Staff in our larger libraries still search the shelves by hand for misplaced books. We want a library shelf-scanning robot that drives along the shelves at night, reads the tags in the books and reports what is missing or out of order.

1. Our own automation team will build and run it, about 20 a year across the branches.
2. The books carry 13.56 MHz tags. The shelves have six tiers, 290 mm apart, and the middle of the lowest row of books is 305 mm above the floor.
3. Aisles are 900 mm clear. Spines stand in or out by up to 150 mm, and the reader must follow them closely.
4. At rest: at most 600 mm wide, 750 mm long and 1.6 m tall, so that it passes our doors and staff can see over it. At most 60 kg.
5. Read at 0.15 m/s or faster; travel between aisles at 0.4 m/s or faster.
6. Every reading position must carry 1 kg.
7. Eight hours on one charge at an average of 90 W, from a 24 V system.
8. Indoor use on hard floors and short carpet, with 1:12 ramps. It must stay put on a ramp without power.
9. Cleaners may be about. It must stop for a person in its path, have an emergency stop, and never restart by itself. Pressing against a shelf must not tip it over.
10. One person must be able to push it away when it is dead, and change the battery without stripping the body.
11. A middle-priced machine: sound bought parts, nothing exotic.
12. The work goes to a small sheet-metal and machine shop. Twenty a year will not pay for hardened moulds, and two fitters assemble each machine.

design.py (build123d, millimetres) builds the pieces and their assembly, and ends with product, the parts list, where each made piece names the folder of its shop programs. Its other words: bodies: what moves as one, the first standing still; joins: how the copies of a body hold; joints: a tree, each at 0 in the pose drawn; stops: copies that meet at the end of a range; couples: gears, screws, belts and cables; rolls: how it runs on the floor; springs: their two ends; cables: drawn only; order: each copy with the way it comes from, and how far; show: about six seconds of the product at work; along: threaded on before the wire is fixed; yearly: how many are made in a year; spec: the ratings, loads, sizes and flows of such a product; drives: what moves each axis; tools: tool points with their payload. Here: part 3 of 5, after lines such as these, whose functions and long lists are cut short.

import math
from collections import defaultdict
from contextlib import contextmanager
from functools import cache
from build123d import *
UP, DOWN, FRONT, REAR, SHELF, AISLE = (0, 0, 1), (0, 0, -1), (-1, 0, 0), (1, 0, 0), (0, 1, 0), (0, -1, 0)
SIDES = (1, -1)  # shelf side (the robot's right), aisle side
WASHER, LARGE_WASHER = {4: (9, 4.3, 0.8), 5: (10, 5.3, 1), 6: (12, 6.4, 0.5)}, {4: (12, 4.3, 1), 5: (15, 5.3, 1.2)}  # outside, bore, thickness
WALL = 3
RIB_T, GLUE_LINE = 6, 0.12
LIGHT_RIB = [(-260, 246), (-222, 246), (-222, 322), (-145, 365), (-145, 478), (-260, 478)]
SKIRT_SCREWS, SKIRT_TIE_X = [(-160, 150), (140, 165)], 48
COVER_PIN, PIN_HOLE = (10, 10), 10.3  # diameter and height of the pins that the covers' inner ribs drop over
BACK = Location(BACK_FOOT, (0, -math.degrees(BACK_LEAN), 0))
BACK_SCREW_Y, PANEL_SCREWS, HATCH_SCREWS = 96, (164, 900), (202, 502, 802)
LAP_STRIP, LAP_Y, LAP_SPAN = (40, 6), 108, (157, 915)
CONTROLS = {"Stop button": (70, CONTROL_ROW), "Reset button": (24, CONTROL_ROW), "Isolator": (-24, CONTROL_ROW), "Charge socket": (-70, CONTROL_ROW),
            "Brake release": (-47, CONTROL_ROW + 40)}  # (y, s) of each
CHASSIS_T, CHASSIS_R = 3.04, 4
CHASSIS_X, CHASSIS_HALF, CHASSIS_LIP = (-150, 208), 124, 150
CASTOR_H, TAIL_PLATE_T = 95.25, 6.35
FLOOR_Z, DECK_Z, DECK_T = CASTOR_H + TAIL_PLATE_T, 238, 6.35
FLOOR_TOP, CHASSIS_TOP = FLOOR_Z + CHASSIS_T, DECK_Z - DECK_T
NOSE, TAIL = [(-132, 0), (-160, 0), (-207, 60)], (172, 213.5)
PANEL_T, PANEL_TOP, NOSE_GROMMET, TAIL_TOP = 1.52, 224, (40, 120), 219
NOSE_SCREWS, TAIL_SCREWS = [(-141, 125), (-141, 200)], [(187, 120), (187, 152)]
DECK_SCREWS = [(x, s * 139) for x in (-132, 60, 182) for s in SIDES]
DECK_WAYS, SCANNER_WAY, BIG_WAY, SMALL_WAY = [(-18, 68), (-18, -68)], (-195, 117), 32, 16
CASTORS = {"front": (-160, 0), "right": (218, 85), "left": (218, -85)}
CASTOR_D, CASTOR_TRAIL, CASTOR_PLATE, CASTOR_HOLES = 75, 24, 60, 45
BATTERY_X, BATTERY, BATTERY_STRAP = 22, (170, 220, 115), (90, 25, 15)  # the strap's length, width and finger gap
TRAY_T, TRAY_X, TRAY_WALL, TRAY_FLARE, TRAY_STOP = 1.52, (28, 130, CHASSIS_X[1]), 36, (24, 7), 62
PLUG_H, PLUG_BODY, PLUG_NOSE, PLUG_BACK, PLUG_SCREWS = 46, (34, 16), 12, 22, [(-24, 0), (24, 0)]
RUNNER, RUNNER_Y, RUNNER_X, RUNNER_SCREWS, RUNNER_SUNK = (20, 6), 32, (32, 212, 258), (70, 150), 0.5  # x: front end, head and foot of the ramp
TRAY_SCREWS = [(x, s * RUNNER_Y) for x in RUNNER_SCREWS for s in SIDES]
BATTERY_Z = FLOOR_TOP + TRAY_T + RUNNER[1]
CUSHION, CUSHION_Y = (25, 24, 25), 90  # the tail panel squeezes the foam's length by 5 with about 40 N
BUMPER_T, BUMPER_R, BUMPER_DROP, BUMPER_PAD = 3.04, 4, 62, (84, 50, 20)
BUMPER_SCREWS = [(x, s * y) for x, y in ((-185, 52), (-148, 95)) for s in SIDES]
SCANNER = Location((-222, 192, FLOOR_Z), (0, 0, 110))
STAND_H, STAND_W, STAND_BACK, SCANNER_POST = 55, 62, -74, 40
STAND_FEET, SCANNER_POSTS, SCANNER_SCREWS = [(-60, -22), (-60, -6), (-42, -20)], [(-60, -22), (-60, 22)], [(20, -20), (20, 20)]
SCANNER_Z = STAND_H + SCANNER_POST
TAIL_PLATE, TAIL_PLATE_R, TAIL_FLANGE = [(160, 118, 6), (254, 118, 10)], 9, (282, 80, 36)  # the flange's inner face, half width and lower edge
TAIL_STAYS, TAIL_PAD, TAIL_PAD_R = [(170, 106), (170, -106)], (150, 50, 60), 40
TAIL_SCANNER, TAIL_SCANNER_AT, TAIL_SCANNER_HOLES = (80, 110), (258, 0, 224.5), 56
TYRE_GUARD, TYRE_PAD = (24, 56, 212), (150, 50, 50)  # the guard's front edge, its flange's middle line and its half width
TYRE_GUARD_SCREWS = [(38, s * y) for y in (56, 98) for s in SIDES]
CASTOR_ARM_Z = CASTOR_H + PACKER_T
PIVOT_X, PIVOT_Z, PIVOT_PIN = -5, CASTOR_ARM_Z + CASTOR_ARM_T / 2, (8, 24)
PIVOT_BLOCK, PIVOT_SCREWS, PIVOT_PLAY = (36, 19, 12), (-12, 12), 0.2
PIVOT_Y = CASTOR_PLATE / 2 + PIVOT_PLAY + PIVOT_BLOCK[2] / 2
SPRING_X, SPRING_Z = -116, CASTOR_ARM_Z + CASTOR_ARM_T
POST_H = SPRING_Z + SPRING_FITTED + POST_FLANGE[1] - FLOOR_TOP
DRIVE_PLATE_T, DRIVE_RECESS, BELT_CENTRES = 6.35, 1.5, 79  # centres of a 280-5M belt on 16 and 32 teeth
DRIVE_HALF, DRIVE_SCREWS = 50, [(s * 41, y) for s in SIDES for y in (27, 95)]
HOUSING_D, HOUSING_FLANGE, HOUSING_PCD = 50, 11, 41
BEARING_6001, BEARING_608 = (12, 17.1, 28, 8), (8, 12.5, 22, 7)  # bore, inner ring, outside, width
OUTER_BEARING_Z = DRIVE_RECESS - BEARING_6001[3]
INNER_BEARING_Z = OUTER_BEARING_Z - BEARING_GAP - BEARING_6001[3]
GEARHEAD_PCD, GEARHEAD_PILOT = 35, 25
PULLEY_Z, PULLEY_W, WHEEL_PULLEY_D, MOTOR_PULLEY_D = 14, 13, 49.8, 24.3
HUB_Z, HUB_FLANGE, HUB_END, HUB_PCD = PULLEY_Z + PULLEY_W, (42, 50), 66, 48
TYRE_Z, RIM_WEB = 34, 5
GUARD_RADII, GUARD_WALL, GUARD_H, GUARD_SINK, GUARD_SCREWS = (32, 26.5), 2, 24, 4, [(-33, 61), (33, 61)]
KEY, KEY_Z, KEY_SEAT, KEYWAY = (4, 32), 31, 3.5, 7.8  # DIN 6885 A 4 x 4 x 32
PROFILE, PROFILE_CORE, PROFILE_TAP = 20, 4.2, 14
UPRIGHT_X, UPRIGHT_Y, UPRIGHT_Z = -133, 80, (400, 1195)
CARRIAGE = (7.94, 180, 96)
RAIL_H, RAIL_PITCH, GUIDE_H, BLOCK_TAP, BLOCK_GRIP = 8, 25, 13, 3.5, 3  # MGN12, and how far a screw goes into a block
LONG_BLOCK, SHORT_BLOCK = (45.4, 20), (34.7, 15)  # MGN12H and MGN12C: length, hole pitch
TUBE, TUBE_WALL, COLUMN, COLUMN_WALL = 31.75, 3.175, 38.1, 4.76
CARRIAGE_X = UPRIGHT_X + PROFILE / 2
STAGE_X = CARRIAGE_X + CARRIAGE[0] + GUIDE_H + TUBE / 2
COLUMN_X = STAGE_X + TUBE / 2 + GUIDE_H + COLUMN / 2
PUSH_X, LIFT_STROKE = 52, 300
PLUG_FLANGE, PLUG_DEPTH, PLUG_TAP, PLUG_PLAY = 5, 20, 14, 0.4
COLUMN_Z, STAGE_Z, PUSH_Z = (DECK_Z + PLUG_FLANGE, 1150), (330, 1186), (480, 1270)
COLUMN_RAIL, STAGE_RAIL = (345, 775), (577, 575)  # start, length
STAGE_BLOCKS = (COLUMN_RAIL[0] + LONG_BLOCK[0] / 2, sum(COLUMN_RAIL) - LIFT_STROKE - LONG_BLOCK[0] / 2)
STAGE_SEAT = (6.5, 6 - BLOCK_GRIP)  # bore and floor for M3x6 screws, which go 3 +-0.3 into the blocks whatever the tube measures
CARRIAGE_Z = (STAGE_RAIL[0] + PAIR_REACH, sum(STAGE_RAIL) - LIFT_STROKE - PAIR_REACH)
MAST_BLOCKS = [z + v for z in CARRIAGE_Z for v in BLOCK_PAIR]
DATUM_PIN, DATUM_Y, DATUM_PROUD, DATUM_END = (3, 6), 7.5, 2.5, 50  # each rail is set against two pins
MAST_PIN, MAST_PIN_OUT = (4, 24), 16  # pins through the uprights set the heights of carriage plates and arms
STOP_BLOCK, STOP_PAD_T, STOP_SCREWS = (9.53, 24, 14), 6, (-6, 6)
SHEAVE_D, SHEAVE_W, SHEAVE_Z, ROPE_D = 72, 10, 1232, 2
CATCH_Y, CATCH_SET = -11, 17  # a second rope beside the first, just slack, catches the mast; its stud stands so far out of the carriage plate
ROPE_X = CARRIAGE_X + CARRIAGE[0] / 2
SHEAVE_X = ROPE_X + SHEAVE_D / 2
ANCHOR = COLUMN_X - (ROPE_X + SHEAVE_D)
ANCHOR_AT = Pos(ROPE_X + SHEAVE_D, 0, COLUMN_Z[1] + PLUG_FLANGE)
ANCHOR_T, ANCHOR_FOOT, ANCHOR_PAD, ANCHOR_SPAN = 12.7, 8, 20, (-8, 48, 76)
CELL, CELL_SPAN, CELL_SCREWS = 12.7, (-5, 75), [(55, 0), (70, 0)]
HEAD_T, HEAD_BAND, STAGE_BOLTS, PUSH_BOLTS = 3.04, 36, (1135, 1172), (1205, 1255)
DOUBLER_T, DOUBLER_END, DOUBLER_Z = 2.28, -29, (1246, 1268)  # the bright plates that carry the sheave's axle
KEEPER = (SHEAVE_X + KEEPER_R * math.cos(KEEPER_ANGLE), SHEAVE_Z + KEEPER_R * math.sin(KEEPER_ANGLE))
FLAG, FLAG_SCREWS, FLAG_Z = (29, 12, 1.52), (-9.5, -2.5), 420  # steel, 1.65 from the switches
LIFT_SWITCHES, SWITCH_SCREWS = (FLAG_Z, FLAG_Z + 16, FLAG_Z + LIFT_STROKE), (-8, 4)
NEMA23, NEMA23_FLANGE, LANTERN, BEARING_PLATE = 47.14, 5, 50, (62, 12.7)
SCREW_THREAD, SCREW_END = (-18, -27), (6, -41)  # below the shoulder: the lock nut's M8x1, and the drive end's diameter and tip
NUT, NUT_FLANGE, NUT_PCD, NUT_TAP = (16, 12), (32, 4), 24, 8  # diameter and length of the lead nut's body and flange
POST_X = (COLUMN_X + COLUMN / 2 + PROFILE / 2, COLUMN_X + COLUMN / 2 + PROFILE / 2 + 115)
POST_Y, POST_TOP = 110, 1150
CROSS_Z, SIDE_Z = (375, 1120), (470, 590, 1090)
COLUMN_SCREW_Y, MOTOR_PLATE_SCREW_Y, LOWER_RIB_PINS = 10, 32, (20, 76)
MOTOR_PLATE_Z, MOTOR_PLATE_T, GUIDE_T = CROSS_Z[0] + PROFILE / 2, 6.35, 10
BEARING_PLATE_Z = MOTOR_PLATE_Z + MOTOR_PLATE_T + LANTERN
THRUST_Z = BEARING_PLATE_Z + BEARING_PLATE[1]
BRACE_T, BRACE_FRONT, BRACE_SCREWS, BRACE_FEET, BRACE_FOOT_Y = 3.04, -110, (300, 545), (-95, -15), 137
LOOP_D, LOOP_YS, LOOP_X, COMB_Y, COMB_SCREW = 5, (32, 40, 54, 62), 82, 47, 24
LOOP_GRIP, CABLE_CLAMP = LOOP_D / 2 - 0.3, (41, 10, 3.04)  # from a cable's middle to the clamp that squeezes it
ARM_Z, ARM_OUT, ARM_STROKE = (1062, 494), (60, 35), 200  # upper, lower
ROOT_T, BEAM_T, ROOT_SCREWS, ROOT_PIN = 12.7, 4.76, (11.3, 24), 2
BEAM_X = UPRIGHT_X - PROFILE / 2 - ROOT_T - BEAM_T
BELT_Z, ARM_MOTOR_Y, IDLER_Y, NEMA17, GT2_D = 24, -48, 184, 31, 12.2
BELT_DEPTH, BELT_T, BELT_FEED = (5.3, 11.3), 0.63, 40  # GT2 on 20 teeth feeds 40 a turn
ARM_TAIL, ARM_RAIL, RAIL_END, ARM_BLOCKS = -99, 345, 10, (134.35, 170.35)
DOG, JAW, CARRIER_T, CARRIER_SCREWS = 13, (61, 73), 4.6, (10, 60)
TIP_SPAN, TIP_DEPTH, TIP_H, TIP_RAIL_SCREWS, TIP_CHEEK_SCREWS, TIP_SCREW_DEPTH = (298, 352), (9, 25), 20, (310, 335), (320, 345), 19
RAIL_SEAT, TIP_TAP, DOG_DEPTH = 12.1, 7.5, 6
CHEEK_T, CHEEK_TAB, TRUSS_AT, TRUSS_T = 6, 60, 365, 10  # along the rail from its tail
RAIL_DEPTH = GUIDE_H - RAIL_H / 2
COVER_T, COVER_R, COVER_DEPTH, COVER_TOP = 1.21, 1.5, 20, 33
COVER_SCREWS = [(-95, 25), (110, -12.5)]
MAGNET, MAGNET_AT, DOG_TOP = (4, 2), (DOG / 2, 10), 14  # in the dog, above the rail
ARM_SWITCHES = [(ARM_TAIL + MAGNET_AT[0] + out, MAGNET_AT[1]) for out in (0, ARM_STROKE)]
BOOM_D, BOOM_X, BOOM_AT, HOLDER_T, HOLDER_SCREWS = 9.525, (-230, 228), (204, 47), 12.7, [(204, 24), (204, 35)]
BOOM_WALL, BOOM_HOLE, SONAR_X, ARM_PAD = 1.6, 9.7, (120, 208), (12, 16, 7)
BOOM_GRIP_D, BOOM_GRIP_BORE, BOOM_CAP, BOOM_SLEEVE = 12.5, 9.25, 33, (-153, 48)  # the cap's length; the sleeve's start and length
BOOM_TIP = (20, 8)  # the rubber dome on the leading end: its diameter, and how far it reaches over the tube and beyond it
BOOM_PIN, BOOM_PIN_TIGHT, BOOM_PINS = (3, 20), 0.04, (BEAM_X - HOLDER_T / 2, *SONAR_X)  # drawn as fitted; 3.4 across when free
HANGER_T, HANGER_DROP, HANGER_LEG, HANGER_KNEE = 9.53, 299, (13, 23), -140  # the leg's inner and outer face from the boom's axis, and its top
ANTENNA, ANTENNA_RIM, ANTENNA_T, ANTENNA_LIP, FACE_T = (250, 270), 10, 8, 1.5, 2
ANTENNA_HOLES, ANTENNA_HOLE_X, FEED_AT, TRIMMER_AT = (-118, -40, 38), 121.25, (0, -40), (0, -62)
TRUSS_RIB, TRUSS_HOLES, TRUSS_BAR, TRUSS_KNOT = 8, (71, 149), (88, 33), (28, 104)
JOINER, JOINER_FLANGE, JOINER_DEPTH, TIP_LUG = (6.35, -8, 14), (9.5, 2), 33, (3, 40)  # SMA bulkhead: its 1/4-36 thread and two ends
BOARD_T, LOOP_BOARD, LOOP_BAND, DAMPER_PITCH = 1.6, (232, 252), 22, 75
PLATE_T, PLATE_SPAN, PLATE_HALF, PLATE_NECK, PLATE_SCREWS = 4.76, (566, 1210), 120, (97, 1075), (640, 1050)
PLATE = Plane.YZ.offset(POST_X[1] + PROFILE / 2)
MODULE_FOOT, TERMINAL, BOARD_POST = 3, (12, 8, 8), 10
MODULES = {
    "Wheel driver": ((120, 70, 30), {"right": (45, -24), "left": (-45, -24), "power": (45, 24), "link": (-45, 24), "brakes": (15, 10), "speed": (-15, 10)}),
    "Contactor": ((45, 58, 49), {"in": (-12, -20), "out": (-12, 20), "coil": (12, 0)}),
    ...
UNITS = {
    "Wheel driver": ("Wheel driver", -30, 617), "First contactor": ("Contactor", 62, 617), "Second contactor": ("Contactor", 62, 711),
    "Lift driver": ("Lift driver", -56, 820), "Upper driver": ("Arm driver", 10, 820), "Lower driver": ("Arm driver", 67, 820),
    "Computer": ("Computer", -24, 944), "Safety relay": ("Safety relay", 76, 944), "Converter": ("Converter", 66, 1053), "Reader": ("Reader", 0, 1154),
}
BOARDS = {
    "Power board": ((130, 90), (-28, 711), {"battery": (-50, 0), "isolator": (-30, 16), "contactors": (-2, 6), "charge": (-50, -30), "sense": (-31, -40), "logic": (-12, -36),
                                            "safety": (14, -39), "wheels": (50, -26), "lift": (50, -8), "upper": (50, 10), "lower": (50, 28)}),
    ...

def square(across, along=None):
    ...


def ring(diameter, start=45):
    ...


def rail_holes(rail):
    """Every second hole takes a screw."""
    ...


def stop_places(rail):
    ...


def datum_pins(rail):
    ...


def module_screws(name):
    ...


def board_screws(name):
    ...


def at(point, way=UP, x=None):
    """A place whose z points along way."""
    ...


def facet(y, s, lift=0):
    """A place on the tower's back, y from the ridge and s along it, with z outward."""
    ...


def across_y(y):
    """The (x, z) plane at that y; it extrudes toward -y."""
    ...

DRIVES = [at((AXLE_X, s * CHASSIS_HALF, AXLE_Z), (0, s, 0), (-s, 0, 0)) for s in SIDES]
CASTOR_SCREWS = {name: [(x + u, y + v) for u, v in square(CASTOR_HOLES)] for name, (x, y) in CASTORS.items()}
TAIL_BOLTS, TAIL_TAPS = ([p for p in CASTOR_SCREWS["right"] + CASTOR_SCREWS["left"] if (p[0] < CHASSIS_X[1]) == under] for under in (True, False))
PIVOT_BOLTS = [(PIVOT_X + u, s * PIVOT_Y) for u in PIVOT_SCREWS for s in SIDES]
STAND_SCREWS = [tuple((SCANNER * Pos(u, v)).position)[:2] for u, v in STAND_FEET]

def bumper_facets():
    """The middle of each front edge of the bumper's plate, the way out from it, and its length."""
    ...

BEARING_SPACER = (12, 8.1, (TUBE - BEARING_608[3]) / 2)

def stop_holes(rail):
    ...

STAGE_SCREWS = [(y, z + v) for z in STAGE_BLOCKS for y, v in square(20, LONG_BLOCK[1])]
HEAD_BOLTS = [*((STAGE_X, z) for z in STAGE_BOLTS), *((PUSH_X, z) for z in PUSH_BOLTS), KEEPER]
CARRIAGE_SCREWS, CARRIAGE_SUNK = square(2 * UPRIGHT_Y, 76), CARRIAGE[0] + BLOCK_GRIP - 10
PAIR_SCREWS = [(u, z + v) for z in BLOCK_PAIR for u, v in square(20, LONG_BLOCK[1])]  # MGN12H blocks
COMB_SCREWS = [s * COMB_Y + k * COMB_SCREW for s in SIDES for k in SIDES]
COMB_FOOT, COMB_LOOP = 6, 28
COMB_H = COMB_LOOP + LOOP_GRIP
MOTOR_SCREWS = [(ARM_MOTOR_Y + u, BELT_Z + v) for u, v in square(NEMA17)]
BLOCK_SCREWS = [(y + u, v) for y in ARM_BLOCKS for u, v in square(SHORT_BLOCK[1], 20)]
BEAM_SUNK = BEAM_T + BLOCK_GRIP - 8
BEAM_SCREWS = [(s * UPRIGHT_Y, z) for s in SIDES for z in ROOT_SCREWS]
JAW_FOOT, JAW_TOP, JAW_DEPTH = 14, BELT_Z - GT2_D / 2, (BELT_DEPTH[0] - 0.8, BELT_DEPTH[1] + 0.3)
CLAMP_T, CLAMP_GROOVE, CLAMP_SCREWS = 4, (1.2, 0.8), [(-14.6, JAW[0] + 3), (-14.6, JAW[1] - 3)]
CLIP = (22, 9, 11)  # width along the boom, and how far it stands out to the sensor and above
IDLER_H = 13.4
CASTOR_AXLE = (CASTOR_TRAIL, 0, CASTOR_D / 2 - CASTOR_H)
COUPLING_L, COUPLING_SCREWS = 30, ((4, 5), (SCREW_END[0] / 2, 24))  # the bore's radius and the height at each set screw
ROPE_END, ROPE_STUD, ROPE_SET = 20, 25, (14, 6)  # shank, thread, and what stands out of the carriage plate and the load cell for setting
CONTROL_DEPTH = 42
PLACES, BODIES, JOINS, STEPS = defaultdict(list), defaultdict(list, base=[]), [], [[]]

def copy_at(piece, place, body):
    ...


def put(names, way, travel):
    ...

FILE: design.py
def fit(piece, places, way, travel, body="base", join=None):
    """Puts copies of one piece in from that way; join = (the copy that holds them, how)."""
    names = put([copy_at(piece, p, body) for p in places], way, travel)
    JOINS.extend([name, *join] for name in names if join)
    return names


def fit_one(piece, place, way, travel, body="base", join=None):
    return fit(piece, [place], way, travel, body, join)[0]


def fit_unit(parts, way, travel):
    """The parts (piece, place, body) of one bought unit go in together."""
    return put([copy_at(*part) for part in parts], way, travel)


def fit_round(piece, places, path):
    """For copies that come in round a corner."""
    STEPS[-1].append({"put": [copy_at(piece, p, "base") for p in places], "path": path})


def axis_of(place):
    return Plane(place).z_dir


def fasten(piece, places, body="base", join=None, travel=None):
    """Screws and nuts, each from the way that its own z points."""
    by_way = defaultdict(list)
    for p in places:
        by_way[tuple(round(v, 5) for v in axis_of(p))].append(p)
    return [n for way, some in by_way.items() for n in fit(piece, some, way, travel or int(piece.rpartition("x")[2]) + 2, body, join)]


def washed(screw, washer, places, body="base", path=None):
    """Screws on washers, at places on the work."""
    d = int(washer[-1])
    heads = [p * Pos(0, 0, LARGE_WASHER[d][2] if washer.startswith("Large") else WASHER[d][2]) for p in places]
    for piece, spots, travel in ((washer, places, 4), (screw, heads, None)):
        fit_round(piece, spots, path) if path else fasten(piece, spots, body, travel=travel)


def wind(piece, place, body):
    name = copy_at(piece, place, body)
    STEPS[-1].append({"put": [name], "in_place": "wound"})
    return name


@contextmanager
def group(name, way=None, travel=None, path=None):
    """What is put within is built aside first, and goes in as one."""
    STEPS.append([])
    yield
    steps = STEPS.pop()
    STEPS[-1].append({"group": name, "steps": steps})
    if path:
        STEPS[-1].append({"put": ["@" + name], "path": path})
    else:
        put(["@" + name], way, travel)


def on(place, spots, z=0, way=UP):
    return [place * at((u, v, z), way) for u, v in spots]


def slot_nuts(spots, out, along, travel, body="base"):
    fit("Slot nut", [at(p, out, along) for p in spots], along, travel, body)


def bearing(size, place, way, inner_body, outer_body):
    return fit_unit([(f"Bearing {size} inner ring", place, inner_body), (f"Bearing {size} outer ring", place, outer_body)], way, 90)


HERE, HANDS, ENDS, LEVELS = Location(), ("right", "left"), ("front", "rear"), ("upper", "lower")
ARMS = [Pos(BEAM_X, 0, z) for z in ARM_Z]
SLIDES = [arm * Pos(0, ARM_TAIL + out, 0) for arm, out in zip(ARMS, ARM_OUT)]
TRUSSES = [slide * at((-RAIL_DEPTH, TRUSS_AT, 0), SHELF, x) for slide, x in zip(SLIDES, (FRONT, REAR))]
ANTENNAS = [truss * Pos(0, TRUSS_HOLES[0] - hole, TRUSS_T) for truss, hole in zip(TRUSSES, ANTENNA_HOLES[1::-1])]
JOINERS = [slide * at((-JOINER_DEPTH, TIP_SPAN[0], 0), SHELF, UP) for slide in SLIDES]
BUMPER_PADS = [at(middle + out * (BUMPER_R + BUMPER_T) + Vector(0, 0, FLOOR_Z - 35), out, out.cross(Vector(UP))) for middle, out, _ in bumper_facets()]
LIGHT_BAR = at((Vector(LIGHT_RIB[2][0], 0, LIGHT_RIB[2][1]) + Vector(LIGHT_RIB[3][0], 0, LIGHT_RIB[3][1])) / 2,
               (LIGHT_RIB[3][1] - LIGHT_RIB[2][1], 0, LIGHT_RIB[2][0] - LIGHT_RIB[3][0]), SHELF) * Rot(0, 0, 90)
TAIL_PAD_AT = at((TAIL_FLANGE[0] + TAIL_PLATE_T, 0, TAIL_FLANGE[2] + TAIL_PAD[1] / 2), REAR, SHELF)
TYRE_PADS = [at((TYRE_GUARD[1] + BUMPER_T / 2, s * (TYRE_GUARD[2] - TYRE_PAD[0] / 2), TAIL_FLANGE[2] + TYRE_PAD[1] / 2), REAR, SHELF) for s in SIDES]
BATTERY_PLUG_AT = at((BATTERY_X - TRAY_T, 0, FLOOR_TOP + PLUG_H), REAR, SHELF)
CASTOR_SEATS = {name: Location((*spot, CASTOR_H), (0, 0, 180)) for name, spot in CASTORS.items()}
WHEEL_MOTORS = [at((drive * Pos(0, BELT_CENTRES)).position, axis_of(drive), REAR) for drive in DRIVES]
LIFT_MOTOR_AT = at((PUSH_X, 0, MOTOR_PLATE_Z), UP, AISLE)
ARM_MOTORS = [arm * at((BEAM_T, ARM_MOTOR_Y, BELT_Z), FRONT, plug) for arm, plug in zip(ARMS, (DOWN, UP))]
CELL_AT = ANCHOR_AT * Pos(0, 0, ANCHOR_PAD)

ROPE_ENDS = [Pos(ROPE_X, 0, CARRIAGE_Z[1] + CARRIAGE[2] / 2 + ROPE_SET[0]), CELL_AT * Pos(0, 0, CELL + ROPE_SET[1])]
CATCH_ENDS = [end * Pos(0, CATCH_Y, out) for end, out in zip(ROPE_ENDS, (CATCH_SET - ROPE_SET[0], 0))]
BOOMS = [Pos(0, BOOM_AT[0], z + BOOM_AT[1]) for z in ARM_Z]
SONAR_SEATS = [(CLIP[1], 1), (HANGER_LEG[1], -HANGER_DROP)]  # (y, z) from the upper and the lower boom's axis
LIGHT_STRIPS = [Pos(PUSH_X, s * 128, POST_TOP + RIB_T) for s in SIDES]


def lay_drive(hand, place, motor):
    out, wheel, rotor = axis_of(place), f"{hand} wheel", f"{hand} rotor"
    with group(f"{hand} drive", out, 130):
        shaft = fit_one("Wheel shaft", place, out, 10, wheel)
        for z, way in ((OUTER_BEARING_Z, out), (INNER_BEARING_Z, -out)):
            JOINS.append([bearing(6001, place * Pos(0, 0, z), way, wheel, "base")[0], shaft, "press"])
        fit_one("Bearing housing", place, -out, 50)
        fit_one("Drive plate", place, out, 80)
        fasten("Cap screw M4x16", on(place, ring(HOUSING_PCD), DRIVE_PLATE_T))
        fit_unit([("Wheel motor", motor, "base"), ("Wheel motor shaft", motor, rotor)], -out, 40)
        washed("Cap screw M4x14", "Washer M4", on(motor, ring(GEARHEAD_PCD), DRIVE_PLATE_T))
        fit_one("Wheel spacer", place * Pos(0, 0, DRIVE_RECESS), out, 70, wheel)
        fit_one("Key", place * Pos(KEY_SEAT, 0, KEY_Z), Plane(place).x_dir, 10, wheel)
        fit_one("Wheel pulley", place * Pos(0, 0, PULLEY_Z), out, 60, wheel)
        fit_one("Motor pulley", motor * Pos(0, 0, PULLEY_Z), out, 30, rotor)
        fasten("Set screw M4x6", [motor * at((9.5, 0, PULLEY_Z - 3.5), REAR)], rotor)
        wind("Wheel belt", place * Pos(0, 0, PULLEY_Z + 2), "base")
    fasten("Cap screw M5x12", on(place, DRIVE_SCREWS, DRIVE_PLATE_T))
    fit_one("Belt guard", place, out, 70)
    fasten("Countersunk screw M4x25", on(place, GUARD_SCREWS, DRIVE_PLATE_T + GUARD_H - GUARD_SINK), travel=32)
    fit_one("Wheel hub", place, out, 50, wheel)
    fit_one("End washer", place * Pos(0, 0, HUB_END), out, 10, wheel)
    washed("Cap screw M6x16", "Wave washer M6", [place * Pos(0, 0, HUB_END + 3)], wheel)
    fit_unit([("Rim", place, wheel), ("Tyre", place, wheel)], out, 60)
    fasten("Cap screw M5x12", on(place, ring(HUB_PCD), HUB_FLANGE[1] + RIM_WEB), wheel)


def panel_screws(screw, spots, t):
    fasten(screw, [at((x, s * (CHASSIS_HALF + t), z), (0, s, 0)) for s in SIDES for x, z in spots])


def lay_battery():
    """Last of all, through the notch in the skirt."""
    fit_one("Battery", Pos(BATTERY_X, 0, BATTERY_Z), REAR, 280)
    with group("tail", REAR, 130):
        tail = fit_one("Tail panel", HERE, REAR, 10)
        spots = [at((TAIL[1] - CHASSIS_T / 2, s * CUSHION_Y, BATTERY_Z + (BATTERY[2] - CUSHION[2]) / 2), UP, FRONT) for s in SIDES]
        fit("Battery cushion", spots, FRONT, 40, join=(tail, "glue"))
        fit_one("Tail scanner", Pos(TAIL_SCANNER_AT), DOWN, 20)
        fasten("Button screw M4x10", on(Pos(TAIL_SCANNER_AT), square(TAIL_SCANNER_HOLES), CHASSIS_T))
    panel_screws("Button screw M4x10", TAIL_SCREWS, CHASSIS_T)


def lay_castor(name, body):
    place = CASTOR_SEATS[name]
    fit_unit([("Castor plate", place, body), ("Castor fork", place, f"{name} fork"), ("Castor wheel", place * at(CASTOR_AXLE, SHELF), f"{name} roller")], DOWN, 20)


def lay_castors():
    under, sprung = CASTOR_H - 3, "castor arm"
    with group(sprung, UP, 240):
        arm = fit_one("Castor arm", Pos(0, 0, CASTOR_ARM_Z), UP, 10, sprung)
        for s, way in zip(SIDES, (SHELF, AISLE)):
            fit_one("Dowel 8x24", at((PIVOT_X, s * (CASTOR_PLATE - PIVOT_PIN[1]) / 2, PIVOT_Z), way), way, 16, sprung, (arm, "press"))
            fit_one("Pivot block", Pos(PIVOT_X, s * PIVOT_Y, FLOOR_TOP), way, 16)
        fit_one("Castor packer", CASTOR_SEATS["front"], DOWN, 20, sprung)
        lay_castor("front", sprung)
        fasten("Button screw M6x25", on(HERE, CASTOR_SCREWS["front"], under, DOWN), sprung)
    fasten("Cap screw M4x25", on(HERE, PIVOT_BOLTS, FLOOR_TOP + PIVOT_BLOCK[1]))
    fit_one("Castor spring", Pos(SPRING_X, 0, SPRING_Z), UP, 120)
    fit_one("Spring post", Pos(SPRING_X, 0, FLOOR_TOP), UP, 130)
    fasten("Cap screw M6x70", [Pos(SPRING_X, 0, FLOOR_TOP + POST_H)])
    with group("tail bumper", DOWN, 20):
        bumper = fit_one("Tail bumper", HERE, UP, 10)
        fit_one("Tail pad", TAIL_PAD_AT, REAR, 10, join=(bumper, "glue"))
        for hand in HANDS:
            lay_castor(hand, "base")
        fasten("Button screw M6x10", on(HERE, TAIL_TAPS, under, DOWN))
    fasten("Button screw M6x16", on(HERE, TAIL_BOLTS, under, DOWN))
    fasten("Button screw M6x14", on(HERE, TAIL_STAYS, CASTOR_H, DOWN))


def lay_base():
    chassis = fit_one("Chassis", HERE, UP, 10)
    nuts = on(HERE, TAIL_BOLTS + TAIL_STAYS, FLOOR_TOP) + on(HERE, [(SPRING_X, 0)], FLOOR_Z, DOWN) + on(HERE, DECK_SCREWS, CHASSIS_TOP - CHASSIS_T, DOWN)
    fasten("Clinch nut M6", nuts, join=(chassis, "press"), travel=6)
    fasten("Clinch nut M5", [p for drive in DRIVES for p in on(drive, DRIVE_SCREWS, -CHASSIS_T, DOWN)], join=(chassis, "press"), travel=6)
    nuts = [at((x, s * (CHASSIS_HALF - CHASSIS_T), z), (0, -s, 0)) for s in SIDES for x, z in NOSE_SCREWS + TAIL_SCREWS]
    fasten("Clinch nut M4", nuts + on(HERE, BUMPER_SCREWS + TYRE_GUARD_SCREWS, FLOOR_TOP) + on(HERE, TRAY_SCREWS + PIVOT_BOLTS, FLOOR_Z, DOWN), join=(chassis, "press"), travel=6)
    lay_castors()
    with group("tray", UP, 140):
        fit_one("Battery tray", Pos(0, 0, FLOOR_TOP), UP, 10)
        fit_one("Battery plug", BATTERY_PLUG_AT, FRONT, 20)
        fasten("Button screw M3x6", on(BATTERY_PLUG_AT, PLUG_SCREWS, TRAY_T))
    fit("Battery pad", on(HERE, [(0, s * RUNNER_Y) for s in SIDES]), UP, 140)
    fasten("Countersunk screw M4x16", on(HERE, TRAY_SCREWS, BATTERY_Z - RUNNER_SUNK))
    with group("nose", FRONT, 100):
        fit_one("Nose panel", HERE, FRONT, 10)
        fit_one("Nose grommet", at((NOSE[2][0] + PANEL_T / 2, *NOSE_GROMMET), FRONT), FRONT, 10)
    panel_screws("Button screw M4x8", NOSE_SCREWS, PANEL_T)
    for hand, place, motor in zip(HANDS, DRIVES, WHEEL_MOTORS):
        lay_drive(hand, place, motor)

    with group("tyre guard", DOWN, 20):
        fasten("Tyre pad", TYRE_PADS, join=(fit_one("Tyre guard", HERE, UP, 10), "glue"), travel=10)
    fasten("Button screw M4x10", on(HERE, TYRE_GUARD_SCREWS, FLOOR_Z - BUMPER_T, DOWN))
    with group("bumper", FRONT, 130):
        bumper = fit_one("Bumper", Pos(0, 0, FLOOR_Z), UP, 10)
        fasten("Bumper pad", BUMPER_PADS, join=(bumper, "glue"), travel=10)
        with group("scanner stand", UP, 10):
            stand = fit_one("Scanner stand", SCANNER, UP, 10)
            fasten("Clinch nut M4", on(SCANNER, STAND_FEET, BUMPER_T) + on(SCANNER, SCANNER_POSTS, STAND_H - BUMPER_T, DOWN), join=(stand, "press"), travel=6)
        fasten("Button screw M4x10", on(HERE, STAND_SCREWS, FLOOR_Z - BUMPER_T, DOWN))
        fasten("Scanner pillar", on(SCANNER, SCANNER_POSTS, STAND_H), travel=10)
        with group("scanner", UP, 110):
            hung = SCANNER * Pos(0, 0, SCANNER_Z)
            fit_unit([("Scanner", hung, "base"), ("Scanner cap", hung, "base")], UP, 10)
            fit_one("Scanner plate", hung, UP, 10)
            fasten("Button screw M3x8", on(hung, SCANNER_SCREWS, CHASSIS_T))
        fasten("Button screw M4x10", on(hung, SCANNER_POSTS, CHASSIS_T))
    fasten("Button screw M4x10", on(HERE, BUMPER_SCREWS, FLOOR_Z - BUMPER_T, DOWN))


def lay_frame():
    half, corners = PROFILE / 2, [(x, s * POST_Y) for x in POST_X for s in SIDES]
    with group("frame", UP, 30):
        fit_one("Deck", Pos(0, 0, CHASSIS_TOP), UP, 10)
        fit("Deck grommet", on(HERE, DECK_WAYS, CHASSIS_TOP), UP, 12)
        fit("Small grommet", on(HERE, [SCANNER_WAY], CHASSIS_TOP), UP, 12)
        fit("Frame post", on(HERE, corners, DECK_Z), UP, 20)
        fasten("Countersunk screw M5x16", on(HERE, corners, CHASSIS_TOP, DOWN))
        for s in SIDES:
            slot_nuts([(POST_X[0], s * (POST_Y + half), z) for z in BRACE_SCREWS], (0, s, 0), UP, 870)
        slot_nuts([(POST_X[1] + half, s * POST_Y, z) for s in SIDES for z in PLATE_SCREWS], REAR, UP, 740)
        for end, x, way in zip(ENDS, POST_X, (FRONT, REAR)):
            for level, z, ys in zip(LEVELS[::-1], CROSS_Z, ((-MOTOR_PLATE_SCREW_Y, MOTOR_PLATE_SCREW_Y), (0,))):
                with group(f"{level} {end} member", way, 40):
                    fit_one("Cross member", at((x, half - POST_Y, z), SHELF, REAR), UP, 10)
                    slot_nuts([(x, y, z + half) for y in ys], UP, SHELF, 150)
                washed("Button screw M5x30", "Large washer M5", [at((x, s * (POST_Y + half), z), (0, s, 0)) for s in SIDES])
        for hand, s in zip(HANDS, SIDES):
            for cover, z, xs in zip(("skirt", "tower"), SIDE_Z, ((SKIRT_TIE_X,), LOWER_RIB_PINS)):
                with group(f"{hand} {cover} member", (0, s, 0), 40):
                    fit_one("Side member", at((POST_X[0] + half, s * POST_Y, z), REAR, SHELF), UP, 10)
                    slot_nuts([(x, s * POST_Y, z + half) for x in xs], UP, REAR, 100)
                    fasten("Cover pin", on(HERE, [(x, s * POST_Y) for x in xs], z + half), travel=8)
            fit_one("Side member", at((POST_X[0] + half, s * POST_Y, SIDE_Z[2]), REAR, SHELF), (0, s, 0), 40)
            washed("Button screw M5x30", "Large washer M5", [at((x + k * half, s * POST_Y, z), (k, 0, 0)) for x, k in zip(POST_X, (-1, 1)) for z in SIDE_Z])
            fit_one(f"{hand.title()} brace", HERE, (0, s, 0), 70)
            fasten("Cap screw M5x8", [at((POST_X[0], s * (POST_Y + half + BRACE_T), z), (0, s, 0)) for z in BRACE_SCREWS])
            fasten("Cap screw M5x8", on(HERE, [(x, s * BRACE_FOOT_Y) for x in BRACE_FEET], DECK_Z + BRACE_T))
        with group("column", FRONT, 60):
            fit_one("Column", Pos(COLUMN_X, 0), UP, 10)
            fit_one("Column plug", Pos(COLUMN_X, 0, COLUMN_Z[0]), DOWN, 30)
            fit_one("Column plug", at((COLUMN_X, 0, COLUMN_Z[1]), DOWN, REAR), UP, 30)
            heights = (COLUMN_Z[0] + PLUG_DEPTH / 2, COLUMN_Z[1] - PLUG_DEPTH / 2)
            fasten("Button screw M4x12", [at((COLUMN_X, s * COLUMN / 2, z), (0, s, 0)) for s in SIDES for z in heights])
        fasten("Countersunk screw M4x16", on(HERE, [(COLUMN_X + s * ANCHOR, 0) for s in SIDES], CHASSIS_TOP, DOWN))
        washed("Button screw M5x30", "Large washer M5", [at((POST_X[0] + half, s * COLUMN_SCREW_Y, z), REAR) for s in SIDES for z in CROSS_Z])
    fasten("Button screw M6x16", on(HERE, DECK_SCREWS, DECK_Z))


def lay_guide(piece, rail, blocks, tube, x, fixed, moving):
    """A rail against two pins in the tube's front face at x, with its blocks and a padded stop at each end."""
    seat = Location((x, 0, 0), (0, 0, 180))
    kind = piece.split()[0]
    fasten("Dowel 3x6", [at((x + DATUM_PIN[1] - DATUM_PROUD, *p), FRONT) for p in datum_pins(rail)], fixed, (tube, "press"))
    _, *riders = fit_unit([(piece, seat * Pos(0, 0, rail[0]), fixed), *((f"{kind} block", seat * Pos(0, 0, z), moving) for z in blocks)], FRONT, 20)
    covered = [z for z in rail_holes(rail) if any(abs(z - middle) < LONG_BLOCK[0] / 2 + 4 for middle in blocks)]
    for holes in ([z for z in rail_holes(rail) if z not in covered], covered):
        fasten("Cap screw M3x8", [at((x - 3.5, 0, z), FRONT) for z in holes], fixed)
    STEPS[-1][-1]["aside"] = dict.fromkeys(riders, [0, 0, LIFT_STROKE - 20])
    for z, end, inward in zip(stop_places(rail), (rail[0], sum(rail)), (UP, DOWN)):
        stop = fit_one("Stop block", at((x, 0, z), FRONT, UP), FRONT, 20, fixed)
        fit_one("Stop pad", at((x - STOP_BLOCK[0] / 2, 0, end), -Vector(inward), FRONT), FRONT, 20, fixed, (stop, "glue"))
    fasten("Button screw M3x14", [at((x - STOP_BLOCK[0], *p), FRONT) for p in stop_holes(rail)], fixed)


def clamp_cables(places, body):
    fasten("Cable clamp", places, body, travel=6)
    fasten("Button screw M3x10", [p * Pos(0, 0, CABLE_CLAMP[2]) for p in places], body)


def lay_lift():
    motor, thrust = Pos(PUSH_X, 0, MOTOR_PLATE_Z), at((PUSH_X, 0, THRUST_Z), UP, SHELF)
    with group("lift motor", path=[(0, 0, 150), (200, 0, 150)]):
        fit_one("Motor plate", motor, UP, 10)
        fit_unit([("Lift motor", LIFT_MOTOR_AT, "base"), ("Lift motor shaft", motor * Rot(0, 0, 90), "screw")], DOWN, 30)
        fit("Motor pillar", on(motor, square(NEMA23), MOTOR_PLATE_T), UP, 14)
        fasten("Cap screw M5x20", on(motor, square(NEMA23), -NEMA23_FLANGE, DOWN))
    for x, way in zip(POST_X, (-300, 200)):
        spots = on(HERE, [(x, s * MOTOR_PLATE_SCREW_Y) for s in SIDES], MOTOR_PLATE_Z + MOTOR_PLATE_T)
        washed("Button screw M5x12", "Washer M5", spots, path=[(0, 0, 100), (way, 0, 100)])
    coupling = thrust * Pos(0, 0, SCREW_THREAD[1] - 2 - COUPLING_L)
    on_motor, on_screw = (coupling * at((r + 5.5, 0, z), REAR) for r, z in COUPLING_SCREWS)  # each bears on a flat
    fit_one("Coupling", coupling, UP, 60, "screw")
    fasten("Set screw M4x6", [on_motor], "screw")
    with group("push rod", UP, 760):
        plug = Pos(PUSH_X, 0, PUSH_Z[0])
        nut, spacer = plug * Pos(0, 0, -PLUG_FLANGE), thrust * at((0, 0, -BEARING_608[3]), DOWN)
        fit_unit([("Lead screw", thrust, "screw"), ("Lead nut", nut, "stage")], UP, 10)
        fit_one("Nut plug", plug, UP, 350, "stage")
        fasten("Cap screw M3x10", on(nut, ring(NUT_PCD), -NUT_FLANGE[1], DOWN), "stage")
        fit_one("Push tube", Pos(PUSH_X, 0), UP, 350, "stage")
        fasten("Button screw M4x8", [at((PUSH_X, s * TUBE / 2, PUSH_Z[0] + 14), (0, s, 0)) for s in SIDES], "stage")
        with group("thrust bearing", DOWN, 50):
            plate = fit_one("Bearing plate", Pos(PUSH_X, 0, BEARING_PLATE_Z), UP, 10)
            JOINS.append([bearing(608, thrust * Pos(0, 0, -BEARING_608[3]), UP, "screw", "base")[1], plate, "glue"])
        fit_one("Bearing spacer", spacer, DOWN, 40, "screw")
        fasten("Thrust nut", [spacer * Pos(0, 0, BEARING_SPACER[2])], "screw", travel=25)
    fasten("Cap screw M5x20", on(thrust, square(NEMA23)))
    fasten("Set screw M4x6", [on_screw], "screw")
    fit_one("Push guide", Pos(PUSH_X, 0, CROSS_Z[1] + PROFILE / 2), UP, 160)
    washed("Button screw M5x16", "Large washer M5", on(HERE, [(x, 0) for x in POST_X], CROSS_Z[1] + PROFILE / 2 + GUIDE_T))
    clamp_cables([at((LOOP_X - LOOP_GRIP, s * COMB_Y, CROSS_Z[1] + (PROFILE + GUIDE_T) / 2), FRONT, SHELF) for s in SIDES], "base")
    fit_one("Anchor block", ANCHOR_AT, UP, 30)
    fasten("Countersunk screw M4x20", on(ANCHOR_AT, [(0, 0), (2 * ANCHOR, 0)], ANCHOR_FOOT))
    # The second rope's end goes in before the sheave closes the way from above, and turns in its plain hole until the mast's end is screwed in
    fit_one("Nut M4", CATCH_ENDS[1] * Pos(0, 0, -ROPE_SET[1]), UP, 10)
    fit_one("Rope end", CATCH_ENDS[1], UP, ROPE_STUD + 2)
    fasten("Nut M4", [CATCH_ENDS[1] * Pos(0, 0, -ROPE_SET[1] - CELL) * Rot(180, 0, 0)], travel=10)

    lay_guide("Column rail", COLUMN_RAIL, STAGE_BLOCKS, "Column-1", COLUMN_X - COLUMN / 2, "base", "stage")
    post = fit_one("Stage post", Pos(STAGE_X, 0), FRONT, 40, "stage")
    fasten("Cap screw M3x6", [at((STAGE_X + TUBE / 2 - STAGE_SEAT[1], *p), FRONT) for p in STAGE_SCREWS], "stage", travel=TUBE + 6)
    flag = at((STAGE_X, -TUBE / 2, FLAG_Z), AISLE, REAR)
    fit_one("Switch flag", flag, AISLE, 20, "stage")
    fasten("Button screw M3x6", on(flag, [(x, 0) for x in FLAG_SCREWS], FLAG[2]), "stage")
    switches = [at((COLUMN_X, -COLUMN / 2, z), AISLE, REAR) for z in LIFT_SWITCHES]
    fit("Lift switch", switches, AISLE, 20)
    fasten("Button screw M3x12", [p for switch in switches for p in on(switch, [(x, 0) for x in SWITCH_SCREWS], 7)])
    lay_guide("Mast rail", STAGE_RAIL, MAST_BLOCKS, post, STAGE_X - TUBE / 2, "stage", "mast")

    axle, cheek = at((SHEAVE_X, 0, SHEAVE_Z), SHELF), TUBE / 2 + HEAD_T
    doubled = cheek + DOUBLER_T
    fit_one("Head plate", across_y(-TUBE / 2).location, AISLE, 20, "stage")
    fasten("Button screw M5x45", [at((x, -cheek, z), AISLE) for x, z in HEAD_BOLTS[:-1]], "stage")
    fit_one("Head doubler", across_y(-cheek).location, AISLE, 20, "stage")
    fasten("Button screw M5x50", [at((KEEPER[0], -doubled, KEEPER[1]), AISLE)], "stage")
    fit("Crush sleeve", [at((x, -TUBE / 2, z), SHELF) for x, z in HEAD_BOLTS], SHELF, 50, "stage")
    fasten("Button screw M8x55", [axle * at((0, 0, -doubled), DOWN)], "stage")
    fit_one("Bearing spacer", axle * Pos(0, 0, -TUBE / 2), SHELF, 60, "stage")
    with group("sheave", SHELF, 50):
        sheave = fit_one("Sheave", axle, SHELF, 10, "sheave")
        JOINS.append([bearing(608, axle * Pos(0, 0, -BEARING_608[3] / 2), SHELF, "stage", "sheave")[1], sheave, "glue"])
    fit_one("Bearing spacer", axle * Pos(0, 0, BEARING_608[3] / 2), SHELF, 40, "stage")
    fit_one("Head plate", across_y(cheek).location, SHELF, 20, "stage")
    fit_one("Head doubler", across_y(doubled).location, SHELF, 20, "stage")
    fasten("Lock nut M5", [at((x, doubled if (x, z) == KEEPER else cheek, z), SHELF) for x, z in HEAD_BOLTS], "stage", travel=10)
    fasten("Lock nut M8", [axle * Pos(0, 0, doubled)], "stage", travel=15)

    plates = [at((CARRIAGE_X, 0, z), REAR, SHELF) for z in CARRIAGE_Z]
    with group("mast", FRONT, 50):
        uprights = fit("Upright", on(HERE, [(UPRIGHT_X, s * UPRIGHT_Y) for s in SIDES], UPRIGHT_Z[0]), UP, 10, "mast")
        slot_nuts([(CARRIAGE_X, y, z + v) for z in CARRIAGE_Z for y, v in CARRIAGE_SCREWS], REAR, UP, 630, "mast")
        slot_nuts([(UPRIGHT_X - PROFILE / 2, y, z + v) for z in ARM_Z for y, v in BEAM_SCREWS], FRONT, UP, 710, "mast")
        for s, upright in zip(SIDES, uprights):
            fit_one("End cap", Pos(UPRIGHT_X, s * UPRIGHT_Y, UPRIGHT_Z[1]), UP, 12, "mast", (upright, "press"))
        for place, plate in zip(plates, fit("Carriage plate", plates, REAR, 20, "mast")):
            fasten("Dowel 4x24", on(place, [(s * UPRIGHT_Y, 0) for s in SIDES], -MAST_PIN_OUT), "mast", (plate, "press"))
        washed("Cap screw M5x14", "Washer M5", [p for plate in plates for p in on(plate, CARRIAGE_SCREWS, CARRIAGE[0])], "mast")
        combs = [plates[1] * Pos(s * COMB_Y, 0, CARRIAGE[0]) for s in SIDES]
        for place, comb in zip(combs, fit("Cable comb", combs, REAR, 20, "mast")):
            fasten("Insert M3x6", [place * Pos(0, 0, COMB_H)], "mast", (comb, "press"))
        clamp_cables([place * Pos(0, 0, COMB_H) for place in combs], "mast")
        fasten("Cap screw M3x12", on(plates[1], [(u, 0) for u in COMB_SCREWS], CARRIAGE[0] + COMB_FOOT), "mast")
    fasten("Countersunk screw M3x10", [p for plate in plates for p in on(plate, PAIR_SCREWS, CARRIAGE_SUNK, DOWN)], "mast")
    # One stud is screwed into the mast while the rope hangs free; the other passes a plain hole, and is set by its nuts without turning
    fit_one("Nut M4", ROPE_ENDS[0] * Location((0, 0, -ROPE_SET[0]), (0, 0, 30)), UP, 15, "mast")
    fit_one("Rope end", ROPE_ENDS[0], UP, ROPE_STUD + 2, "mast")
    fit_one("Nut M4", CATCH_ENDS[0] * Location((0, 0, -CATCH_SET), (0, 0, 30)), UP, 15, "mast")
    fit_one("Rope end", CATCH_ENDS[0], UP, ROPE_STUD + 2, "mast")
    with group("load cell", SHELF, 40):
        fit_one("Load cell", CELL_AT, UP, 10)
        fit_one("Nut M4", CELL_AT * Pos(0, 0, CELL), UP, 10)
        fit_one("Rope end", ROPE_ENDS[1], UP, ROPE_STUD + 2)
        fasten("Nut M4", [CELL_AT * Rot(180, 0, 0)], travel=10)
    fasten("Cap screw M4x20", on(CELL_AT, CELL_SCREWS, CELL))


def lay_electronics():
    with group("electronics", REAR, 40):
        plate = fit_one("Electronics plate", PLATE.location, REAR, 10)
        for name, (_, (u, v), _) in BOARDS.items():
            place = PLATE.location * Pos(u, v)
            fit("Board standoff", on(place, board_screws(name)), FRONT, 14, join=(plate, "press"))
            fit_one(name, place * Pos(0, 0, BOARD_POST), REAR, 60)
            fasten("Button screw M3x6", on(place, board_screws(name), BOARD_POST + BOARD_T))
        for name, u, v in UNITS.values():
            place = PLATE.location * Pos(u, v, PLATE_T)
            fit_one(name, place, REAR, 60)
            fasten("Button screw M4x8", on(place, module_screws(name), MODULE_FOOT))
    fasten("Cap screw M5x10", on(PLATE.location, [(s * POST_Y, v) for s in SIDES for v in PLATE_SCREWS], PLATE_T))


def lay_covers():
    def level(z, s):
        return Pos(0, 0, z) if s > 0 else Location((0, 0, z + RIB_T), (180, 0, 0))

    def over_pins(s):
        return [(0, 0, COVER_PIN[1] + 2), (0, s * 260, 0)]

    for hand, s in zip(HANDS, SIDES):
        inward, seat, spots = (0, -s, 0), SIDE_Z[0] + PROFILE / 2, [(x, s * y) for x, y in SKIRT_SCREWS]
        with group(f"{hand} skirt", path=over_pins(s)):
            skirt = fit_one(f"{hand.title()} skirt", HERE, UP, 10)
            rib = fit_one("Lower skirt rib", level(DECK_Z, s), inward, 260, join=(skirt, "glue"))
            fasten("Insert M4x6", on(HERE, spots, DECK_Z, DOWN), join=(rib, "press"))
            fit_one("Upper skirt rib", level(seat, s), inward, 200, join=(skirt, "glue"))
            if hand == "right":
                ribs = [fit_one(name, across_y(RIB_T / 2).location, AISLE, 20, join=(skirt, "glue")) for name in ("Light rib", "Spine rib")]
                fit_one("Light bar", LIGHT_BAR, AISLE, 20, join=(ribs[0], "glue"))
        washed("Button screw M4x14", "Large washer M4", on(HERE, spots, CHASSIS_TOP, DOWN))
    for hand, s, light in zip(HANDS, SIDES, LIGHT_STRIPS):
        inward, seat = (0, -s, 0), SIDE_Z[1] + PROFILE / 2
        with group(f"{hand} side", path=over_pins(s)):
            side = fit_one(f"{hand.title()} tower side", HERE, UP, 10)
            fit_one("Lower tower rib", level(seat, s), inward, 80, join=(side, "glue"))
            rib = fit_one("Upper tower rib", level(POST_TOP, s), inward, 80, join=(side, "glue"))
            fit_one("Light strip", light, inward, 80, join=(rib, "glue"))
            place = facet(s * BACK_SCREW_Y, 0, -WALL) * Rot(180, 0, 0) if s > 0 else facet(s * BACK_SCREW_Y, 0, -WALL - LAP_STRIP[1])
            strip = fit_one("Lap strip", BACK * place, (-0.3, -s, 0), 60, join=(side, "glue"))
            fasten("Insert M4x6", [BACK * facet(s * BACK_SCREW_Y, v, -WALL) for v in PANEL_SCREWS + HATCH_SCREWS], join=(strip, "press"))
        washed("Button screw M5x16", "Large washer M5", on(HERE, [(x, s * POST_Y) for x in POST_X], POST_TOP + RIB_T))
    with group("rear panel", Plane(BACK).x_dir, 80):
        panel = fit_one("Rear panel", BACK, REAR, 10)
        fit_one("Control plate", BACK, -Plane(BACK).x_dir, 20, join=(panel, "glue"))
        for name, spot in CONTROLS.items():
            fasten(name, [BACK * facet(*spot)], travel=50)
            fasten("Panel nut", [BACK * facet(*spot, -2 * WALL) * Rot(180, 0, 0)], travel=45)
    fasten("Button screw M4x8", [BACK * facet(s * BACK_SCREW_Y, v) for s in SIDES for v in PANEL_SCREWS])
    fit_one("Hatch", BACK, Plane(BACK).x_dir, 30)
    fasten("Button screw M4x12", [BACK * facet(s * BACK_SCREW_Y, v, WALL) for s in SIDES for v in HATCH_SCREWS])


def pin_boom(k, x, holder):
    fit_one("Spring pin", BOOMS[k] * at((x, -BOOM_PIN[1] / 2, 0), SHELF), SHELF, BOOM_PIN[1] + 2, "mast", (holder, "press"))


def lay_boom(k, holder):
    place = BOOMS[k] * at((BOOM_X[0], 0, 0), REAR, SHELF)
    tube = fit_one("Boom", place, REAR, 90, "mast")
    pin_boom(k, BOOM_PINS[0], holder)
    fasten("Set screw M4x6", [BOOMS[k] * Pos(BOOM_PINS[0], 0, BOOM_D / 2 + 6)], "mast")
    fit_one("Boom cap", place, FRONT, BOOM_CAP + 2, "mast", (tube, "press"))
    fit_one("Boom sleeve", place * Pos(0, 0, BOOM_SLEEVE[0] - BOOM_X[0]), REAR, 390, "mast", (tube, "press"))
    return tube

def lay_sensors(k, tube):
    """Once the arm is on the mast: the upper sonars on clips, the lower on hangers, and then the dome."""
    boom = BOOMS[k]
    for x in SONAR_X:
        if LEVELS[k] == "lower":
            carrier = fit_one("Sonar hanger", boom * Pos(x, 0), REAR, 130, "mast")
            pin_boom(k, x, carrier)
        else:
            with group(f"clip {x}", REAR, 130):
                carrier = fit_one("Sensor clip", boom * Pos(x, 0), REAR, 10, "mast")
                fasten("Insert M4x6", [boom * Pos(x, 0, CLIP[2])], "mast", (carrier, "press"))
        fasten("Set screw M4x6", [boom * Pos(x, 0, BOOM_D / 2 + 6)], "mast")
        fit_one("Sonar", boom * at((x, *SONAR_SEATS[k]), SHELF, REAR), SHELF, 20, "mast", (carrier, "glue"))
    fit_one("Boom tip", boom * at((BOOM_X[1], 0, 0), REAR), REAR, BOOM_TIP[1] + 2, "mast", (tube, "press"))


def lay_arm(k):
    level, arm, slide, antenna = LEVELS[k], ARMS[k], SLIDES[k], ANTENNAS[k]
    moving, rotor, idler = f"{level} slide", f"{level} rotor", f"{level} idler"

    def front(spots, x=0, way=FRONT):
        return [arm * at((x, y, z), way, SHELF) for y, z in spots]

    for hand, place in zip(HANDS, front([(s * UPRIGHT_Y, 0) for s in SIDES], BEAM_T, REAR)):
        with group(f"{level} {hand} root", FRONT, 40):
            spacer = fit_one("Root spacer", place, FRONT, 10, "mast")
            fasten("Dowel 4x24", on(place, [(0, ROOT_PIN)], ROOT_T + MAST_PIN_OUT - MAST_PIN[1]), "mast", (spacer, "press"))
    with group(f"{level} arm", FRONT, 480):
        beam = fit_one("Arm beam", arm, FRONT, 10, "mast")
        pulley, axle = (arm * at((0, y, BELT_Z), FRONT, UP) for y in (ARM_MOTOR_Y, IDLER_Y))
        with group(f"{level} motor", REAR, 25):
            fit_unit([("Arm motor", ARM_MOTORS[k], "mast"), ("Arm motor shaft", pulley * Pos(0, 0, -BEAM_T), rotor)], REAR, 10)
            fit_one("Arm pulley", pulley, FRONT, 20, rotor)
            fasten("Set screw M3x5", [pulley * at((7, 0, 1.5), REAR)], rotor)
        fasten("Button screw M3x8", front(MOTOR_SCREWS), "mast")
        fit_unit([("Idler sleeve", axle, "mast"), ("Idler wheel", axle, idler)], FRONT, 20)
        fasten("Cap screw M3x25", [axle * Pos(0, 0, IDLER_H)], "mast")
        fasten("Lock nut M3", front([(IDLER_Y, BELT_Z)], BEAM_T, REAR), "mast", travel=6)
        wind("Arm belt", pulley * Pos(0, 0, BELT_DEPTH[0]), "mast")
        fit("Arm switch", front(ARM_SWITCHES), FRONT, 20, "mast", (beam, "glue"))
        fit_one("Arm pad", arm * at((0, ARM_TAIL, 0), AISLE, FRONT), FRONT, 20, "mast", (beam, "glue"))
        fit_one("Arm buffer", arm * at((0, ARM_TAIL + ARM_STROKE + DOG, 0), SHELF, FRONT), FRONT, 20, "mast", (beam, "glue"))
        fasten("Cover pillar", front(COVER_SCREWS), "mast", travel=8)
        with group(f"{level} slide", FRONT, 30):
            seat = at((-GUIDE_H, 0, 0), SHELF, REAR)
            fit_unit([("Arm rail", slide * seat, moving), *(("Arm block", arm * Pos(0, y) * seat, "mast") for y in ARM_BLOCKS)], FRONT, 10)
            carrier = fit_one("Belt carrier", slide, FRONT, 20, moving)
            fit_one("Magnet", slide * at((-DOG_DEPTH, *MAGNET_AT), FRONT), REAR, 10, moving, (carrier, "glue"))
            fasten("Cap screw M3x8", [slide * at((3.5 - GUIDE_H, y, 0), REAR) for y in CARRIER_SCREWS], moving)
            fit_one("Tip fitting", slide, FRONT, 20, moving)
            fit_one("Coaxial joiner", JOINERS[k], AISLE, 20, moving)
            fasten("Joiner nut", [JOINERS[k] * Pos(0, 0, TIP_LUG[0])], moving, travel=14)
            fasten("Cap screw M3x10", [slide * at((3.5 - GUIDE_H, y, 0), REAR) for y in TIP_RAIL_SCREWS], moving)
        fasten("Countersunk screw M3x8", front(BLOCK_SCREWS, BEAM_T - BEAM_SUNK, REAR), "mast")
        fit_one("Belt clamp", slide * Pos(0, 0, JAW_TOP), FRONT, 20, moving)
        fasten("Button screw M3x10", on(slide, CLAMP_SCREWS, JAW_TOP + CLAMP_T), moving)
        holder = fit_one("Boom holder", arm, FRONT, 30, "mast")
        fasten("Countersunk screw M3x12", front(HOLDER_SCREWS, BEAM_T - BEAM_SUNK, REAR), "mast")
        tube = lay_boom(k, holder)
    fasten("Button screw M5x22", front(BEAM_SCREWS), "mast")
    lay_sensors(k, tube)
    fit_one("Arm cover", arm, FRONT, 30, "mast")
    fasten("Button screw M3x6", front(COVER_SCREWS, -COVER_DEPTH - COVER_T), "mast")
    with group(f"{level} bracket", SHELF, 70):
        truss = fit_one("Truss", TRUSSES[k], SHELF, 10, moving)
        fit("Cheek", [slide * Pos(0, 0, z) for z in (TIP_H / 2, -TIP_H / 2 - CHEEK_T)], AISLE, 15, moving, (truss, "glue"))
    seats = [slide * at((-TIP_SCREW_DEPTH, y, s * TIP_H / 2), (0, 0, s)) for s in SIDES for y in TIP_CHEEK_SCREWS]
    fasten("Compression limiter", seats, moving, travel=8)
    washed("Button screw M4x16", "Large washer M4", [p * Pos(0, 0, CHEEK_T) for p in seats], moving)
    with group(f"{level} antenna", SHELF, 20):
        frame = fit_one("Antenna frame", antenna, SHELF, 10, moving)
        fit_one("Antenna back", antenna * Pos(0, 0, ANTENNA_LIP), SHELF, 20, moving, (frame, "glue"))
        with group(f"{level} loop", SHELF, 20):
            face = fit_one("Antenna face", antenna * Pos(0, 0, ANTENNA_T), SHELF, 10, moving, (frame, "glue"))
            fit_one("Loop board", antenna * Location((0, 0, ANTENNA_T), (0, 180, 0)), AISLE, 10, moving, (face, "glue"))
    fasten("Nylon screw M3x16", on(TRUSSES[k], [(s * ANTENNA_HOLE_X, v) for s in SIDES for v in TRUSS_HOLES], 0, DOWN), moving)


lay_base()
lay_frame()
lay_lift()
lay_electronics()
lay_covers()
lay_arm(0)
lay_arm(1)
lay_battery()

# ---------------------------------------------------------------- Harness
#
# Rails
#   25.6 V   pack: battery, with a 30 A fuse of its own -> the plug in the tray -> power board "battery" -> isolator, by "isolator".
#            The charge socket feeds this side by "charge", through a blocking diode and a 7.5 A fuse: the pack charges at 4 A with the
#            robot off, and the socket's pins are dead. Each cable is drawn as one jacket for all of its cores
#   25.6 V   motors, 16 A at most: power board "contactors" -> two 40 A contactors in series; fused 15 A (wheels), 5 A (lift), 3 A (each arm)
#   25.6 V   logic, 4 A: power board, fused 5 A, ahead of the contactors -> converter, safety relay and tail scanner, all good for the charger's 29.2 V
#   12 V     8 A: converter -> computer 2.1 A, reader 1 A, front scanner 0.7 A, gap controller with its lights and lift switches 0.7 A, fused 1.1 A
#   5 V      0.15 A: the gap controller's own regulator -> sonars and load cell; the arm drivers feed their encoders and Hall switches
# Drives and inputs
#   wheel motors, encoders, brakes         wheel driver "right", "left"; the computer commands it by "wheels"
#   lift motor, brake, encoder             lift driver "motor"; step, direction and enable from the gap controller's "lift", and alarm back
#   arm motors, encoders, Hall switches    arm drivers "motor", through the loops; step, direction and enable from "upper", "lower",
#                                          and alarm and both switches back, so that a stalled arm stops the robot
#   sonars                                 gap controller "upper sensors", "lower sensors", through the loops
#   antennas                               reader "upper", "lower", coaxial, through the loops
#   lift switches, load cell, lights       gap controller "switches", "rope", "light 1" to "light 3"; under 30 N or over 130 N in the rope, the lift stops
#   pack and charger voltages              power board "sense" -> gap controller "sense"
#   scanners' ranges                       computer "scanner", "tail scanner"; the front one is fed by the converter's "scanner"
# Stop circuit
#   stop button, two channels              safety relay "button"
#   tail scanner, two safe outputs         safety relay "scanner", which also feeds it and switches its field. This is 600 wide, and reaches 300 ahead of
#                                          the tail pad up to 0.25 m/s, and 1000 above that, for 2 s after it (slipping tyres hide the speed), or without the signal
#   wheel encoders                         wheel driver "speed" -> safety relay "speed": it trips above 0.5 m/s tail first, and above 0.1 m/s
#                                          nose first or at the nose in a turn; the driver ramps at 0.5 m/s2
#   bumper pads, each chain ending in 8k2  safety relay "bumper", "tail bumper"; a broken lead stops the robot as a hit does
#   charge socket's pilot contact          safety relay "charger"; no drive runs while the charger is plugged in
#   contactors' coils and mirror contacts  safety relay "first", "second"; they cut all five motors, and the lift's brake falls in
#   wheel brakes                           safety relay "brakes" opens their supply at the wheel driver. Nose first the robot stops in 8 mm, within
#                                          the front pads' 12 of give. Tail first the tyres' grip sets the way: 24 mm from the scanning speed of
#                                          0.2 m/s, within the pads' 30 and 36 of give, and 150 from 0.5 m/s, with the scanner's delay
#   brake release                          a quarter turn pulls both wheel brakes open by Bowden cables, with no current, and stays past centre;
#                                          about 20 N then roll the robot. Its contact, at safety relay "release", bars every drive
#   reset button                           safety relay "reset"; nothing starts again until it is pressed and both contactors have dropped
#   the circuit's state                    safety relay "status" -> gap controller "status"; the computer stays on

CABLES, BEND = [], 3.8  # bend radius, in diameters
BLACK, GREY = "black rubber", "grey rubber"
CONTROL_RUN, TOP_RUN, LANE_TOP, DECK_RUN, LOOP_BOTTOM, MAST_RUN, OUTER_RUN = 1268, 1228, 1200, 250, 610, -135, -168
COMB_AT = (CARRIAGE_X + CARRIAGE[0] + COMB_LOOP, CARRIAGE_Z[1])


def rounded(body, d, corners, radius=None):
    """The points and directions of a run through these corners."""
    corners = [Vector(c) for c in corners]
    corners = [b for a, b in zip([None, *corners], corners) if a is None or (b - a).length > 0.01]
    ways = [(b - a).normalized() for a, b in zip(corners, corners[1:])]
    marks = [(corners[0], ways[0])]
    for corner, before, after in zip(corners[1:], ways, ways[1:]):
        back = (radius or BEND * d) * math.tan(math.radians(before.get_angle(after)) / 2)
        marks += [(corner - before * back, before), (corner + after * back, after)] * (back > 0.01)
    marks.append((corners[-1], ways[-1]))
    marks = [b for a, b in zip([None, *marks], marks) if a is None or (b[0] - a[0]).length > 0.5]
    return [[body, [round(v, 2) for v in p], [round(v, 3) for v in way]] for p, way in marks]


def cable(d, finish, *runs):
    """Each run is (body, corners) or (body, corners, bend radius)."""
    CABLES.append({"d": d, "finish": finish, "through": [mark for body, *run in runs for mark in rounded(body, d, *run)]})


def point(place, *local):
    return tuple((place * Pos(*local)).position)


def terminals():
    """The mouth of each terminal and socket, by unit and name."""
    mouths = {f"{unit} {key}": point(PLATE.location, u + a, v + b, PLATE_T + MODULES[name][0][2] + TERMINAL[2])
              for unit, (name, u, v) in UNITS.items() for key, (a, b) in MODULES[name][1].items()}
    mouths |= {f"{name} {key}": point(PLATE.location, u + a, v + b, BOARD_POST + BOARD_T) for name, (_, (u, v), sockets) in BOARDS.items() for key, (a, b) in sockets.items()}
    mouths |= {f"Power board {pole}": point(Pos(mouths["Power board contactors"]), 0, s * 3.6, 0) for pole, s in zip(("return", "feed"), SIDES)}
    leads = {name: (name, 0, 6) for name in CONTROLS} | {"Charge socket pilot": ("Charge socket", 0, 16)}
    leads |= {f"Brake release {hand}": ("Brake release", -3 * s, 22) for hand, s in zip(HANDS, SIDES)}
    return mouths | {lead: point(BACK * facet(*CONTROLS[name]), -10, aside, back - CONTROL_DEPTH) for lead, (name, aside, back) in leads.items()}


MOUTHS = terminals()
